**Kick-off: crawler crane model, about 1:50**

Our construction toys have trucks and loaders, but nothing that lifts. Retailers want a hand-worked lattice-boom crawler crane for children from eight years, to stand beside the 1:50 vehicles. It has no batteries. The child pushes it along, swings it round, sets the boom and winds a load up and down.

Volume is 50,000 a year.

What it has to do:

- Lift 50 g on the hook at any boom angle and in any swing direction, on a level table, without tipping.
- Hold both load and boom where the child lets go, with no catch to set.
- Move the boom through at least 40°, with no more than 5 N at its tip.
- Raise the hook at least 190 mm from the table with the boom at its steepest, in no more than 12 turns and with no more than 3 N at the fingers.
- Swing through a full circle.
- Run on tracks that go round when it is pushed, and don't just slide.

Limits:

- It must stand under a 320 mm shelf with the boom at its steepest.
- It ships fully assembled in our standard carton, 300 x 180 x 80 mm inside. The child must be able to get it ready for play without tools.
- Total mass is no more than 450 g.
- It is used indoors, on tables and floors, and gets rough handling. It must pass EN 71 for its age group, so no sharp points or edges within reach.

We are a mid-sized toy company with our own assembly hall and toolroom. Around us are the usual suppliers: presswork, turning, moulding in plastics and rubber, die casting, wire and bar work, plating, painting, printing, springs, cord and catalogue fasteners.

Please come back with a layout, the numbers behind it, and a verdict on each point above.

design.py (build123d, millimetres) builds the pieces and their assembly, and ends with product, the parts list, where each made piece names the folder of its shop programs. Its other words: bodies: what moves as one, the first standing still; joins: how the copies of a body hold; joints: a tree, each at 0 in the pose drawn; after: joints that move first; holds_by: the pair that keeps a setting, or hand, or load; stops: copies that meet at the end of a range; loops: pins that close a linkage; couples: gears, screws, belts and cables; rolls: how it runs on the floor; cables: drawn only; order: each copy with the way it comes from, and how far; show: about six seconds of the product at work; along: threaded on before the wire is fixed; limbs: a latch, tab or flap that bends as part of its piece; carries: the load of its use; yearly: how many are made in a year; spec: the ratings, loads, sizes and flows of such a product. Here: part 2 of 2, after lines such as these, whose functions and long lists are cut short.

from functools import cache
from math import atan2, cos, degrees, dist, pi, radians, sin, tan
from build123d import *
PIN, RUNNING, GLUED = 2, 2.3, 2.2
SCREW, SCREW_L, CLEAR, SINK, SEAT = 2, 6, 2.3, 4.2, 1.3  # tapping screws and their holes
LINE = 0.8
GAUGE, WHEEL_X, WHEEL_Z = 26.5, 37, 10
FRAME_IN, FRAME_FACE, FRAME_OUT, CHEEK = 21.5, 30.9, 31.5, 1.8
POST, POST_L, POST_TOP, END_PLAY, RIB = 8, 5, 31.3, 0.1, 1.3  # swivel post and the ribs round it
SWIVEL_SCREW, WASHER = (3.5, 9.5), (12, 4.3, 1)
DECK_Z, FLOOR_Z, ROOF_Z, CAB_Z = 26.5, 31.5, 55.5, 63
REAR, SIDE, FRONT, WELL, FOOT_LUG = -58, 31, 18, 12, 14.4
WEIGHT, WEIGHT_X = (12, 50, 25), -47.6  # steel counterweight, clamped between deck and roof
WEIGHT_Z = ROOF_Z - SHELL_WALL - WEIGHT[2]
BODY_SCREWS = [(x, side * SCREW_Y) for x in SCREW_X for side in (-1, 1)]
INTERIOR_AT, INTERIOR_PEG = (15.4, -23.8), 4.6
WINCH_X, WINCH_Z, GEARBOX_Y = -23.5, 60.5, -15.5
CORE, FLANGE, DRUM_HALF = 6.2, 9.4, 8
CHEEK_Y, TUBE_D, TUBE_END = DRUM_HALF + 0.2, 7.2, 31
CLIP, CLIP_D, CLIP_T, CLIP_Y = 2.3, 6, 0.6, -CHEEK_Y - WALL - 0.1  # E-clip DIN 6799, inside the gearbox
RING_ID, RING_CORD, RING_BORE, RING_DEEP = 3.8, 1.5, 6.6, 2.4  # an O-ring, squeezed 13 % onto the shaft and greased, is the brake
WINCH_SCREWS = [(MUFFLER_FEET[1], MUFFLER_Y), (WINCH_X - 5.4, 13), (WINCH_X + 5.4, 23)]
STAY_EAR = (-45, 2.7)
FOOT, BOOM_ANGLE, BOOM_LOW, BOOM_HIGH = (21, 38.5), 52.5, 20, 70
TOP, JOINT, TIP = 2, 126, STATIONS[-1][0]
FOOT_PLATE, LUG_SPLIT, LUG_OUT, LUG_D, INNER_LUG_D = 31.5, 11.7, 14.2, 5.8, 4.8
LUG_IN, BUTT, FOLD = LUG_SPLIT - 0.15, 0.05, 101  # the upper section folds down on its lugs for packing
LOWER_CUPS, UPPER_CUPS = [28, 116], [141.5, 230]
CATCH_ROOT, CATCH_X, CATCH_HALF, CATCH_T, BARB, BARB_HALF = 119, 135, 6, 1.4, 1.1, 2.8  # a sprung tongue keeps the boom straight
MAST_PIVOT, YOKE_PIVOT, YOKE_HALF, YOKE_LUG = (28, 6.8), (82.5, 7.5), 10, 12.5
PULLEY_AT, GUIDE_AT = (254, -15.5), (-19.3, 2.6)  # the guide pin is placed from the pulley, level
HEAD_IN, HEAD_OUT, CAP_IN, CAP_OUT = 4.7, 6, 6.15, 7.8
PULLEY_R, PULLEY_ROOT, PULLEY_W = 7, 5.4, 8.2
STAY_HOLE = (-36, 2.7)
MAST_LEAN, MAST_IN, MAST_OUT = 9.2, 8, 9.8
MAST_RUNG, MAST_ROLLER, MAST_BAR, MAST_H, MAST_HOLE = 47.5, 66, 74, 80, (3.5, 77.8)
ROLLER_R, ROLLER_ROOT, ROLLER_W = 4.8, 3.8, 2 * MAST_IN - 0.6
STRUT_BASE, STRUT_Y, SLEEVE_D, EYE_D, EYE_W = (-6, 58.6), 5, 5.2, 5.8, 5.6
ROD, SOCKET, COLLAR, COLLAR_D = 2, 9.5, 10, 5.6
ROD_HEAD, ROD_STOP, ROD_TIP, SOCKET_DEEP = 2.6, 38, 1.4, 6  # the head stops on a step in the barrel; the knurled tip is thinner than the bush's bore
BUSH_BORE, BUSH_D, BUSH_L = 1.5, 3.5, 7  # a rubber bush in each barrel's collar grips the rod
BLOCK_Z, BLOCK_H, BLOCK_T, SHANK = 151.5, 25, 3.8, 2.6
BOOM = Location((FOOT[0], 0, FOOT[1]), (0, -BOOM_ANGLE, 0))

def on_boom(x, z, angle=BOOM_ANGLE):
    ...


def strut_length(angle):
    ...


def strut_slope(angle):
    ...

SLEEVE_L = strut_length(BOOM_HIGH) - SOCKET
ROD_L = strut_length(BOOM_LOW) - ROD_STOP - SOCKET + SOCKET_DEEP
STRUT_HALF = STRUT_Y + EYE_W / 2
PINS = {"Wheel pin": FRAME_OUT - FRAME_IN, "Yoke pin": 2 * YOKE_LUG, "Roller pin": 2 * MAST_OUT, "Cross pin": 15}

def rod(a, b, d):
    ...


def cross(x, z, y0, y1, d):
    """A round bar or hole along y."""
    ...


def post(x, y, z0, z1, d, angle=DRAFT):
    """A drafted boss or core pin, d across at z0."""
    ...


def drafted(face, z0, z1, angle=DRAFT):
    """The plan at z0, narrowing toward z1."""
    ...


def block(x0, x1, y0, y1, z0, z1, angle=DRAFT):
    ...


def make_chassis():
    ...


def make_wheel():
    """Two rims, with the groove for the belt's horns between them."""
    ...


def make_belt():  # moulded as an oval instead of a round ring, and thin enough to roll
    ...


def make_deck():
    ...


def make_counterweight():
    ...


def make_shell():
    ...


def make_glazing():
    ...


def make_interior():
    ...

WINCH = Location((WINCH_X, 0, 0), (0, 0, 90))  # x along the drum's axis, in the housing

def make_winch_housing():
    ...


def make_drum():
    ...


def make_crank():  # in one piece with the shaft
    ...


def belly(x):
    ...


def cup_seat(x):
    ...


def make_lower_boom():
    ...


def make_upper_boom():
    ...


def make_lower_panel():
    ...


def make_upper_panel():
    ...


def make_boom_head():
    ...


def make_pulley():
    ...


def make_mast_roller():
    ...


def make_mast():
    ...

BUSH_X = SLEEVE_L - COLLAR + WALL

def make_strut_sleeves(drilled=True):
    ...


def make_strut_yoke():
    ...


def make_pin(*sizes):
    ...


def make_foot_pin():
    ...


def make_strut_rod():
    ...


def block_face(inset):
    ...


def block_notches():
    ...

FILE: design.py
def make_block_half():
    peg = (5.5, -8)
    with BuildPart() as half:
        add(drafted(block_face(0), 0, BLOCK_T, 3))
        add([drafted(block_face(2.8), BLOCK_T, BLOCK_T - 0.5, 10), drafted(block_face(1.4), 0, BLOCK_T - 1.7, 3)], mode=Mode.SUBTRACT)
        add([post(side * peg[0], peg[1], BLOCK_T - 1, 0, 4.2) for side in (-1, 1)])  # peg and socket
        add(rod((*peg, 0), (*peg, -2), PIN))
        add(block(-2, 2, 2.9 - BLOCK_H, 4.1 - BLOCK_H, BLOCK_T - 1, 0))  # rib over the hook's head
        add([rod((-peg[0], peg[1], 0), (-peg[0], peg[1], 2.2), GLUED), *block_notches()], mode=Mode.SUBTRACT)
    return half.part


def make_hook():
    with BuildPart() as hook:
        with BuildSketch() as side:
            with BuildLine():
                back = CenterArc((0, -13.3), 7.7, 130, 222)
                throat = CenterArc((1, -12.4), 3.3, 130, 210)
                Polyline(back @ 1, back @ 1 + back % 1 * 6, throat @ 1 + throat % 1 * 5.4, throat @ 1)
                Polyline(throat @ 0, throat @ 0 - throat % 0 * 3.6, (1.6, -5), back @ 0 - back % 0 * 3.8, back @ 0)
            make_face()
            fillet(side.vertices().filter_by(lambda v: v.Y > -9 and v.X > -3), 1)
        extrude(amount=1.5, both=True)
        fillet(hook.edges().filter_by(Plane.XY), 0.8)
        with BuildSketch(Plane.XY.offset(1.5), Plane.XY.offset(-1.5)):  # a hollow along each side of the bowl
            SlotArc(Edge.make_circle(5.3, Plane((0.2, -13.4, 0)), 150, 330), 1.8)
        extrude(amount=0.6, both=True, mode=Mode.SUBTRACT)
        add([cross(0, 0, -7, 2, SHANK), cross(0, 0, 1.45, 2.7, 3.8)])  # the head lies in the block
    return hook.part


def make_screw(d=SCREW, length=SCREW_L):
    with BuildPart() as screw:
        with BuildSketch(Plane.XZ):
            Polygon((0, -length), (0.1 * d, -length), (d / 2, 0.8 * d - length), (d / 2, 0), (0.95 * d, 0), (0.95 * d, 0.48 * d), (0.65 * d, 0.83 * d), (0, 0.83 * d), align=None)
        revolve(axis=Axis.Z)
        with BuildSketch(Plane.XY.offset(0.83 * d)):
            for turn in (0, 90):
                Rectangle(d, 0.22 * d, rotation=turn)
        extrude(amount=-0.45 * d, mode=Mode.SUBTRACT)
    return screw.part


def make_washer():
    d, hole, thick = WASHER
    with BuildPart() as washer:
        Cylinder(d / 2, thick, align=(Align.CENTER, Align.CENTER, Align.MIN))
        Hole(hole / 2)
    return washer.part


def make_clip():
    with BuildPart() as clip:
        with BuildSketch():
            Circle(CLIP_D / 2)
            Circle(CLIP / 2, mode=Mode.SUBTRACT)
            Rectangle(CLIP_D, 0.85 * CLIP, align=(Align.MIN, Align.CENTER), mode=Mode.SUBTRACT)
        extrude(amount=CLIP_T)
    return clip.part


def make_friction_ring():
    with BuildPart() as ring:
        Torus((RING_ID + RING_CORD) / 2, RING_CORD / 2)
    return ring.part


def make_strut_bush():
    with BuildPart() as bush:
        Cylinder(BUSH_D / 2, BUSH_L, align=(Align.CENTER, Align.CENTER, Align.MIN))
        Hole(BUSH_BORE / 2)
    return bush.part


def spot(at, y=0):
    return [at[0], y, at[1]]


def pivot(at, y):
    """Places a pin or screw along y with its head outward."""
    return Location(spot(at, y), (-90 if y > 0 else 90, 0, 0))


WHEELS = [(x, side * GAUGE) for side in (-1, 1) for x in (-WHEEL_X, WHEEL_X)]
YOKE_AT, MAST_AT, HEAD_AT = on_boom(*YOKE_PIVOT), on_boom(*MAST_PIVOT), on_boom(*PULLEY_AT)
STRUT = Location(spot(STRUT_BASE), (0, -strut_slope(BOOM_ANGLE), 0))
STRUT_L = strut_length(BOOM_ANGLE)
MAST = Location(spot(MAST_AT), (0, -MAST_LEAN, 0))
DRUM = Pos(0, 0, WINCH_Z) * WINCH
FALL_X = HEAD_AT[0] + PULLEY_ROOT + LINE / 2

if __name__ == "__main__":
    wheel, belt, screw, strut_rod, half = make_wheel(), make_belt(), make_screw(), make_strut_rod(), make_block_half()
    pins = {name: make_pin(length) for name, length in PINS.items()}
    under, stand = Rot(180, 0, 0), Rot(90, 0, 0)
    assembly = Compound(children=[
        Location() * make_chassis(),  # Chassis-1
        *[Location((x, y, WHEEL_Z), (0, 0, 90)) * wheel for x, y in WHEELS],  # Wheel
        *[pivot((x, WHEEL_Z), y / GAUGE * FRAME_OUT) * pins["Wheel pin"] for x, y in WHEELS],  # Wheel pin
        *[Pos(0, y, WHEEL_Z) * stand * belt for y in (-GAUGE, GAUGE)],  # Belt
        Location() * make_deck(),  # Deck-1
        Pos(WEIGHT_X, 0, WEIGHT_Z) * make_counterweight(),  # Counterweight-1
        Pos(0, 0, DECK_Z - POST_L) * under * make_washer(),  # Washer-1
        Pos(0, 0, DECK_Z - POST_L - WASHER[2]) * under * make_screw(*SWIVEL_SCREW),  # Swivel screw-1
        Location() * make_shell(),  # Shell-1
        Location() * make_glazing(),  # Glazing-1
        Pos(*INTERIOR_AT, FLOOR_Z) * make_interior(),  # Interior-1
        *[Pos(x, y, FLOOR_Z - SEAT) * under * screw for x, y in BODY_SCREWS],  # Screw
        Pos(0, 0, WINCH_Z) * make_winch_housing(),  # Winch housing-1
        *[Pos(x, y, ROOF_Z - SEAT) * under * screw for x, y in WINCH_SCREWS],  # Screw
        DRUM * make_drum(),  # Drum-1
        DRUM * Location((TUBE_END - RING_DEEP + 0.9, 0, 0), (0, 90, 0)) * make_friction_ring(),  # Friction ring-1
        DRUM * make_crank(),  # Crank-1
        DRUM * Location((CLIP_Y - 0.02, 0, 0), (0, -90, 0)) * make_clip(),  # Clip-1
        BOOM * make_lower_boom(),  # Lower boom-1
        BOOM * make_lower_panel(),  # Lower panel-1
        BOOM * make_upper_boom(),  # Upper boom-1
        BOOM * make_upper_panel(),  # Upper panel-1
        *[BOOM * Pos(x, 0, cup_seat(x)) * under * screw for x in LOWER_CUPS + UPPER_CUPS],  # Screw
        *[BOOM * pivot((JOINT, belly(JOINT)), side * (LUG_SPLIT + SEAT)) * screw for side in (-1, 1)],  # Screw
        pivot(FOOT, FOOT_LUG) * make_foot_pin(),  # Foot pin-1
        Pos(spot(HEAD_AT)) * make_boom_head(),  # Boom head-1
        Location(spot(HEAD_AT), (0, 0, 90)) * make_pulley(),  # Pulley-1
        *[Pos(spot(HEAD_AT)) * pivot(at, CAP_OUT) * pins["Cross pin"] for at in ((0, 0), GUIDE_AT)],  # Cross pin
        MAST * make_mast(),  # Mast-1
        pivot(MAST_AT, -MAST_OUT) * pins["Roller pin"],  # Mast pin-1
        MAST * Location((0, 0, MAST_ROLLER), (0, 0, 90)) * make_mast_roller(),  # Mast roller-1
        MAST * pivot((0, MAST_ROLLER), MAST_OUT) * pins["Roller pin"],  # Roller pin-1
        STRUT * make_strut_sleeves(),  # Strut sleeves-1
        *[STRUT * Location((BUSH_X, y, 0), (0, 90, 0)) * make_strut_bush() for y in (-STRUT_Y, STRUT_Y)],  # Strut bush
        pivot(STRUT_BASE, STRUT_HALF) * pins["Cross pin"],  # Cross pin
        *[STRUT * Location((STRUT_L - SOCKET + SOCKET_DEEP - ROD_L, y, 0), (0, -90, 0)) * strut_rod for y in (-STRUT_Y, STRUT_Y)],  # Strut rod
        STRUT * Location((STRUT_L, 0, 0), (0, 90, 0)) * make_strut_yoke(),  # Strut yoke-1
        pivot(YOKE_AT, YOKE_LUG) * pins["Yoke pin"],  # Yoke pin-1
        *[Pos(FALL_X, 0, BLOCK_Z) * Rot(0, 0, turn) * stand * half for turn in (0, 180)],  # Block half
        Pos(FALL_X, 0, BLOCK_Z - BLOCK_H) * stand * make_hook(),  # Hook-1
    ])

YELLOW, DARK = "#e8a317 paint", "#35373a plastic"
MADE = {"zinc": {YELLOW: ["Shell"], "#45474a paint": ["Hook"]},
        "ABS": {"#e89c14 plastic": ["Lower boom", "Upper boom", "Lower panel", "Upper panel"], "#c9c9c6 plastic": ["Block half"],
                DARK: ["Chassis", "Deck", "Interior", "Winch housing", "Drum", "Boom head", "Mast", "Strut yoke"]},
        "acetal (POM)": {"#222325 plastic": ["Wheel", "Pulley", "Mast roller"], DARK: ["Strut sleeves", "Crank"]},
        "PS": {"#4a3b2e plastic": ["Glazing"]},
        "TPE": {"black rubber": ["Belt"]},
        "cold-heading steel C10C": {"nickel": [*PINS, "Foot pin"]},
        "stainless steel 304": {"stainless steel": ["Strut rod"]},
        "mild steel S235": {"zinc steel": ["Counterweight"]}}
X, Y, Z, BACK_X, BACK_Y, DOWN = [1, 0, 0], [0, 1, 0], [0, 0, 1], [-1, 0, 0], [0, -1, 0], [0, 0, -1]
LIFT = pi * (CORE + LINE) / 360  # of the hook for each degree of the crank
LINE_L = 580  # cut length of the hoist line: the hook reaches the floor under the steepest boom with two turns left, and the drum takes it in one layer
STAY_L = 220  # free length of each elastic stay; it runs through the mast's top, and is stretched 11 % under the steepest boom and 35 % under the lowest, where it pulls about 0.5 N
TO_FLOOR = BLOCK_Z - BLOCK_H - 21.5
HOIST = [BLOCK_Z - HEAD_AT[1] + PULLEY_R + 1, TO_FLOOR + on_boom(*PULLEY_AT, BOOM_HIGH)[1] - HEAD_AT[1]]  # from the head to the floor under the steepest boom; luffing also draws or gives some line
MAST_BACK, CATCH_LIFT = 77, 5.5


def placed(place, *point):
    return list((place * Pos(*point)).position)


def turned(place, *way):
    return list((place * Pos(*way)).position - place.position)


def cord(*points, **sizes):
    """A taut cord through (body, point)."""
    ways = [list((Vector(b[1]) - Vector(a[1])).normalized()) for a, b in zip(points, points[1:])]
    near = lambda k, way, by: [points[k][0], list(Vector(points[k][1]) + Vector(way) * by), way]
    last = len(ways) - 1
    return {"d": LINE, **sizes, "finish": "black fabric", "through": [end for k, way in enumerate(ways) for end in (near(k, way, 0.3 * (k > 0)), near(k + 1, way, -0.3 * (k < last)))]}


def over(body, centre, radius, *angles):
    """Points of the hoist line where it lies on a pulley or pin."""
    return [(body, [centre[0] + (radius + LINE / 2) * cos(radians(a)), 0, centre[-1] + (radius + LINE / 2) * sin(radians(a))]) for a in angles]


def copies(name, *numbers):
    return [f"{name}-{n}" for n in numbers]


def put(names, way, travel):
    return {"put": [names] if isinstance(names, str) else names, "from": way, "travel": travel}


BOOM_UP, BOOM_DOWN, STRUT_OUT = turned(BOOM, *Z), turned(BOOM, *DOWN), turned(STRUT, *X)
WHEEL_NAMES = [f"{side} {end} wheel" for side in ("near", "far") for end in ("rear", "front")]

product = {
    "name": "Die-cast toy crawler crane",
    "yearly": 50000,
    "pieces": {
        **{name: {"folder": name.lower().replace(" ", "_"), "material": material, "finish": finish} for material, looks in MADE.items() for finish, names in looks.items() for name in names},
        "Mast pin": {"folder": "roller_pin", "material": "cold-heading steel C10C", "finish": "nickel"},
        "Screw": {"bought": "TAPPING 2x6"},
        "Swivel screw": {"bought": "TAPPING 3.5x9.5"},
        "Washer": {"bought": "large or penny washer ISO7093 M4, 12 x 1, zinc steel", "material": "mild steel", "finish": "zinc steel", "grams": 0.77},
        "Clip": {"bought": "DIN6799 2.3"},
        "Strut bush": {"bought": "silicone tube 1.5 x 3.5, cut 7 long", "material": "silicone", "finish": "black rubber", "grams": 0.06},
        "Friction ring": {"bought": "ORING 3.8x1.5"}},
    "bodies": {
        "undercarriage": ["Chassis-1"],
        **{name: [f"Wheel-{k}"] for k, name in enumerate(WHEEL_NAMES, 1)},
        "body": ["Deck-1", "Counterweight-1", "Washer-1", "Swivel screw-1", "Shell-1", "Glazing-1", "Interior-1", "Winch housing-1", "Friction ring-1", "Foot pin-1", *copies("Screw", *range(1, 8))],
        "winch": ["Drum-1", "Crank-1", "Clip-1"],
        "boom": ["Lower boom-1", "Lower panel-1", "Yoke pin-1", *copies("Screw", 8, 9)],
        "upper boom": ["Upper boom-1", "Upper panel-1", "Boom head-1", *copies("Cross pin", 1, 2), *copies("Screw", 10, 11, 12, 13)],
        "pulley": ["Pulley-1"],
        "mast": ["Mast-1", "Mast pin-1", "Roller pin-1"],
        "roller": ["Mast roller-1"],
        "sleeves": ["Strut sleeves-1", "Cross pin-3", *copies("Strut bush", 1, 2)],
        "rods": ["Strut yoke-1", *copies("Strut rod", 1, 2)],
        "block": copies("Block half", 1, 2),
        "hook": ["Hook-1"]},
    "joins": [[a, b, "press"] for a, b in [
        *((f"Wheel pin-{k}", "Chassis-1") for k in range(1, 5)),
        *((f"{name}-{k}", seat) for name, seat in (("Cross pin", "Boom head-1"), ("Strut rod", "Strut yoke-1")) for k in (1, 2)),
        ("Foot pin-1", "Shell-1"), ("Yoke pin-1", "Lower boom-1"), ("Mast pin-1", "Mast-1"), ("Roller pin-1", "Mast-1"), ("Cross pin-3", "Strut sleeves-1")]]
             + [["Interior-1", "Deck-1", "glue"], ["Glazing-1", "Shell-1", "glue"], ["Block half-1", "Block half-2", "glue"]],

    "joints": [
        *({"name": name, "type": "hinge", "on": "undercarriage", "moves": name, "at": [x, y, WHEEL_Z], "axis": Y} for name, (x, y) in zip(WHEEL_NAMES, WHEELS)),
        {"name": "slew", "type": "hinge", "on": "undercarriage", "moves": "body", "at": [0, 0, DECK_Z], "axis": Z},
        {"name": "crank", "type": "hinge", "on": "body", "moves": "winch", "at": [WINCH_X, TUBE_END - RING_DEEP, WINCH_Z], "axis": BACK_Y, "range": [h / LIFT for h in HOIST], "holds_by": ["Friction ring-1", "Crank-1"]},
        {"name": "luff", "type": "hinge", "on": "body", "moves": "boom", "at": spot(FOOT), "axis": BACK_Y, "range": [BOOM_LOW - BOOM_ANGLE, BOOM_HIGH - BOOM_ANGLE], "holds_by": ["Strut bush-1", "Strut rod-1"]},
        {"name": "strut swing", "type": "hinge", "on": "body", "moves": "sleeves", "at": spot(STRUT_BASE), "axis": BACK_Y, "range": [strut_slope(a) - strut_slope(BOOM_ANGLE) for a in (BOOM_LOW, BOOM_HIGH)]},
        {"name": "strut stroke", "type": "slide", "on": "sleeves", "moves": "rods", "at": placed(STRUT, SLEEVE_L, 0, 0), "axis": STRUT_OUT, "range": [strut_length(a) - STRUT_L for a in (BOOM_HIGH, BOOM_LOW)], "holds_by": ["Strut bush-1", "Strut rod-1"]},
        {"name": "mast", "type": "hinge", "on": "boom", "moves": "mast", "at": spot(MAST_AT), "axis": BACK_Y, "range": [0, MAST_BACK], "holds_by": ["Mast pin-1", "Lower panel-1"]},  # stays and line press it onto its toes
        {"name": "fold", "type": "hinge", "on": "boom", "moves": "upper boom", "at": spot(on_boom(JOINT, belly(JOINT))), "axis": Y, "range": [0, FOLD],
         "after": {"catch": CATCH_LIFT, "luff": BOOM_HIGH - BOOM_ANGLE, "crank": 0.9 * HOIST[0] / LIFT}, "holds_by": ["Lower panel-1", "Upper panel-1"]},
        {"name": "roller", "type": "hinge", "on": "mast", "moves": "roller", "at": placed(MAST, 0, 0, MAST_ROLLER), "axis": Y},
        {"name": "pulley", "type": "hinge", "on": "upper boom", "moves": "pulley", "at": spot(HEAD_AT), "axis": Y},
        {"name": "hoist", "type": "cord", "on": "upper boom", "moves": "block", "at": [FALL_X, 0, HEAD_AT[1]], "axis": DOWN, "range": HOIST},
        {"name": "hook swivel", "type": "hinge", "on": "block", "moves": "hook", "at": [FALL_X, 0, BLOCK_Z - BLOCK_H], "axis": Z}],
    "limbs": [{"name": "catch", "of": "Lower panel-1", "box": [[CATCH_ROOT + 0.1, -CATCH_HALF - 0.5, 0], [CATCH_X + 6, CATCH_HALF + 0.5, 6]],
               "at": spot(on_boom(CATCH_ROOT, TOP)), "axis": BACK_Y, "range": [0, CATCH_LIFT]}],
    "loops": [{"between": ["rods", "boom"], "at": spot(YOKE_AT), "axis": Y}],
    "stops": [{"joint": "luff", "at": BOOM_HIGH - BOOM_ANGLE, "between": ["Strut yoke-1", "Strut sleeves-1"]},
              *({"joint": "luff", "at": BOOM_LOW - BOOM_ANGLE, "between": pair} for pair in (["Strut rod-1", "Strut sleeves-1"], ["Lower boom-1", "Deck-1"])),
              {"joint": "mast", "at": 0, "between": ["Mast-1", "Lower boom-1"]},
              *({"joint": "fold", "at": angle, "between": ["Upper boom-1", "Lower boom-1"]} for angle in (0, FOLD))],
    "couples": [{"follows": "hoist", "drive": "crank", "ratio": LIFT, "drum": "Drum-1"},
                *({"follows": WHEEL_NAMES[k], "drive": WHEEL_NAMES[k + 1], "between": copies("Wheel", k + 1, k + 2), "belt": f"Belt-{k // 2 + 1}"} for k in (0, 2))],
    "rolls": {"along": X, "wheels": [[name, f"Wheel-{k}"] for k, name in enumerate(WHEEL_NAMES, 1)]},
    "cables": [
        cord(*over("body", (WINCH_X, WINCH_Z), CORE / 2, -28), *over("mast", placed(MAST, 0, 0, MAST_ROLLER), ROLLER_ROOT, 152, 124),
             *over("upper boom", [a + b for a, b in zip(HEAD_AT, GUIDE_AT)], PIN / 2, 110), *over("upper boom", HEAD_AT, PULLEY_ROOT, 95, 62, 30, 0), length=LINE_L),
        cord(("upper boom", [FALL_X, 0, HEAD_AT[1]]), ("block", [FALL_X, 0, BLOCK_Z])),
        *(cord(("body", [STAY_EAR[0], side * STAY_EAR[1], WINCH_Z]), ("mast", placed(MAST, 0, side * MAST_HOLE[0], MAST_HOLE[1])),  # elastic stays
               ("upper boom", [HEAD_AT[0] + STAY_HOLE[0], side * STAY_HOLE[1], HEAD_AT[1] + 2]), free_length=STAY_L) for side in (-1, 1))],
    "order": [  # the line is tied to the drum first, the stays once the mast is on, and the block closes on the line's knot; cords have no steps
        {"put": ["Shell-1"]},
        {"group": "crank", "steps": [{"put": ["Crank-1"]}, put("Friction ring-1", BACK_Y, 45)]},
        {"group": "winch", "steps": [{"put": ["Winch housing-1"]}, put("Drum-1", Z, 12), put("@crank", Y, 45), put("Clip-1", DOWN, 10)]},
        put("@winch", Z, 15), put(copies("Screw", 5, 6, 7), DOWN, 30), put(["Glazing-1", "Counterweight-1"], DOWN, 35),
        {"group": "deck", "steps": [{"put": ["Deck-1"]}, put("Interior-1", Z, 10)]},
        put("@deck", DOWN, 25), put(copies("Screw", 1, 2, 3, 4), DOWN, 12),
        {"group": "undercarriage", "steps": [{"put": ["Chassis-1"]}, put(copies("Wheel", 1, 2, 3, 4), DOWN, 18), put(copies("Wheel pin", 1, 2), BACK_Y, 12), put(copies("Wheel pin", 3, 4), Y, 12),
                                             put("Belt-1", BACK_Y, 15), put("Belt-2", Y, 15)]},
        put("@undercarriage", DOWN, 10), put("Washer-1", DOWN, 25), put("Swivel screw-1", DOWN, 25),
        {"group": "upper section", "steps": [{"put": ["Upper boom-1"]}, put("Upper panel-1", BOOM_UP, 20), put(copies("Screw", 10, 11), BOOM_DOWN, 12),
                                             put("Pulley-1", X, 15), put("Boom head-1", Z, 15), put(copies("Cross pin", 1, 2), Y, 20)]},
        {"group": "boom", "steps": [{"put": ["Lower boom-1"]}, put("@upper section", turned(BOOM, *X), 15), put("Screw-12", BACK_Y, 10), put("Screw-13", Y, 10),
                                    put("Lower panel-1", BOOM_UP, 20), put(copies("Screw", 8, 9), BOOM_DOWN, 12)]},
        put("@boom", turned(BOOM, *X), 40), put("Foot pin-1", Y, 50),
        {"group": "struts", "steps": [{"put": ["Strut sleeves-1"]}, put(copies("Strut bush", 1, 2), turned(STRUT, *Z), 6),  # a ram through each barrel's open foot presses the rod into the yoke
                                      put(copies("Strut rod", 1, 2), turned(STRUT, *BACK_X), 90), put("Strut yoke-1", STRUT_OUT, 8)]},
        put("@struts", turned(STRUT, *Z), 15), put("Cross pin-3", Y, 30), put("Yoke pin-1", Y, 30),
        {"group": "mast", "steps": [{"put": ["Mast-1"]}, put("Mast roller-1", turned(MAST, *X), 12), put("Roller pin-1", Y, 25)]},
        put("@mast", turned(MAST, *Z), 40), put("Mast pin-1", BACK_Y, 25),
        {"group": "block", "steps": [{"put": ["Block half-2"]}, put("Hook-1", BACK_Y, 8), put("Block half-1", BACK_Y, 8)]},
        put("@block", DOWN, 20)],
    "show": [{"move": {"roll": 40}, "seconds": 0.8},
             {"move": {"crank": 0.95 * TO_FLOOR / LIFT}, "seconds": 1.2},
             {"move": {"crank": 0.5 * HOIST[0] / LIFT}, "seconds": 1.4},
             {"move": {"luff": 15, "slew": -70, "hook swivel": 90}, "seconds": 1.2},
             {"move": {"luff": -25, "slew": 20}, "seconds": 1.4},
             {"move": {"luff": 0, "slew": 0, "crank": 0, "hook swivel": 0}, "seconds": 1}],
    "carries": [{"on": ["Hook-1"], "newtons": 0.5}],
    "spec": {"size": [None, 71, 240], "grams": 365, "work": [{"drive": "crank", "by": "finger", "out": "hoist", "travel": 215, "newtons": 0.5}]},
}
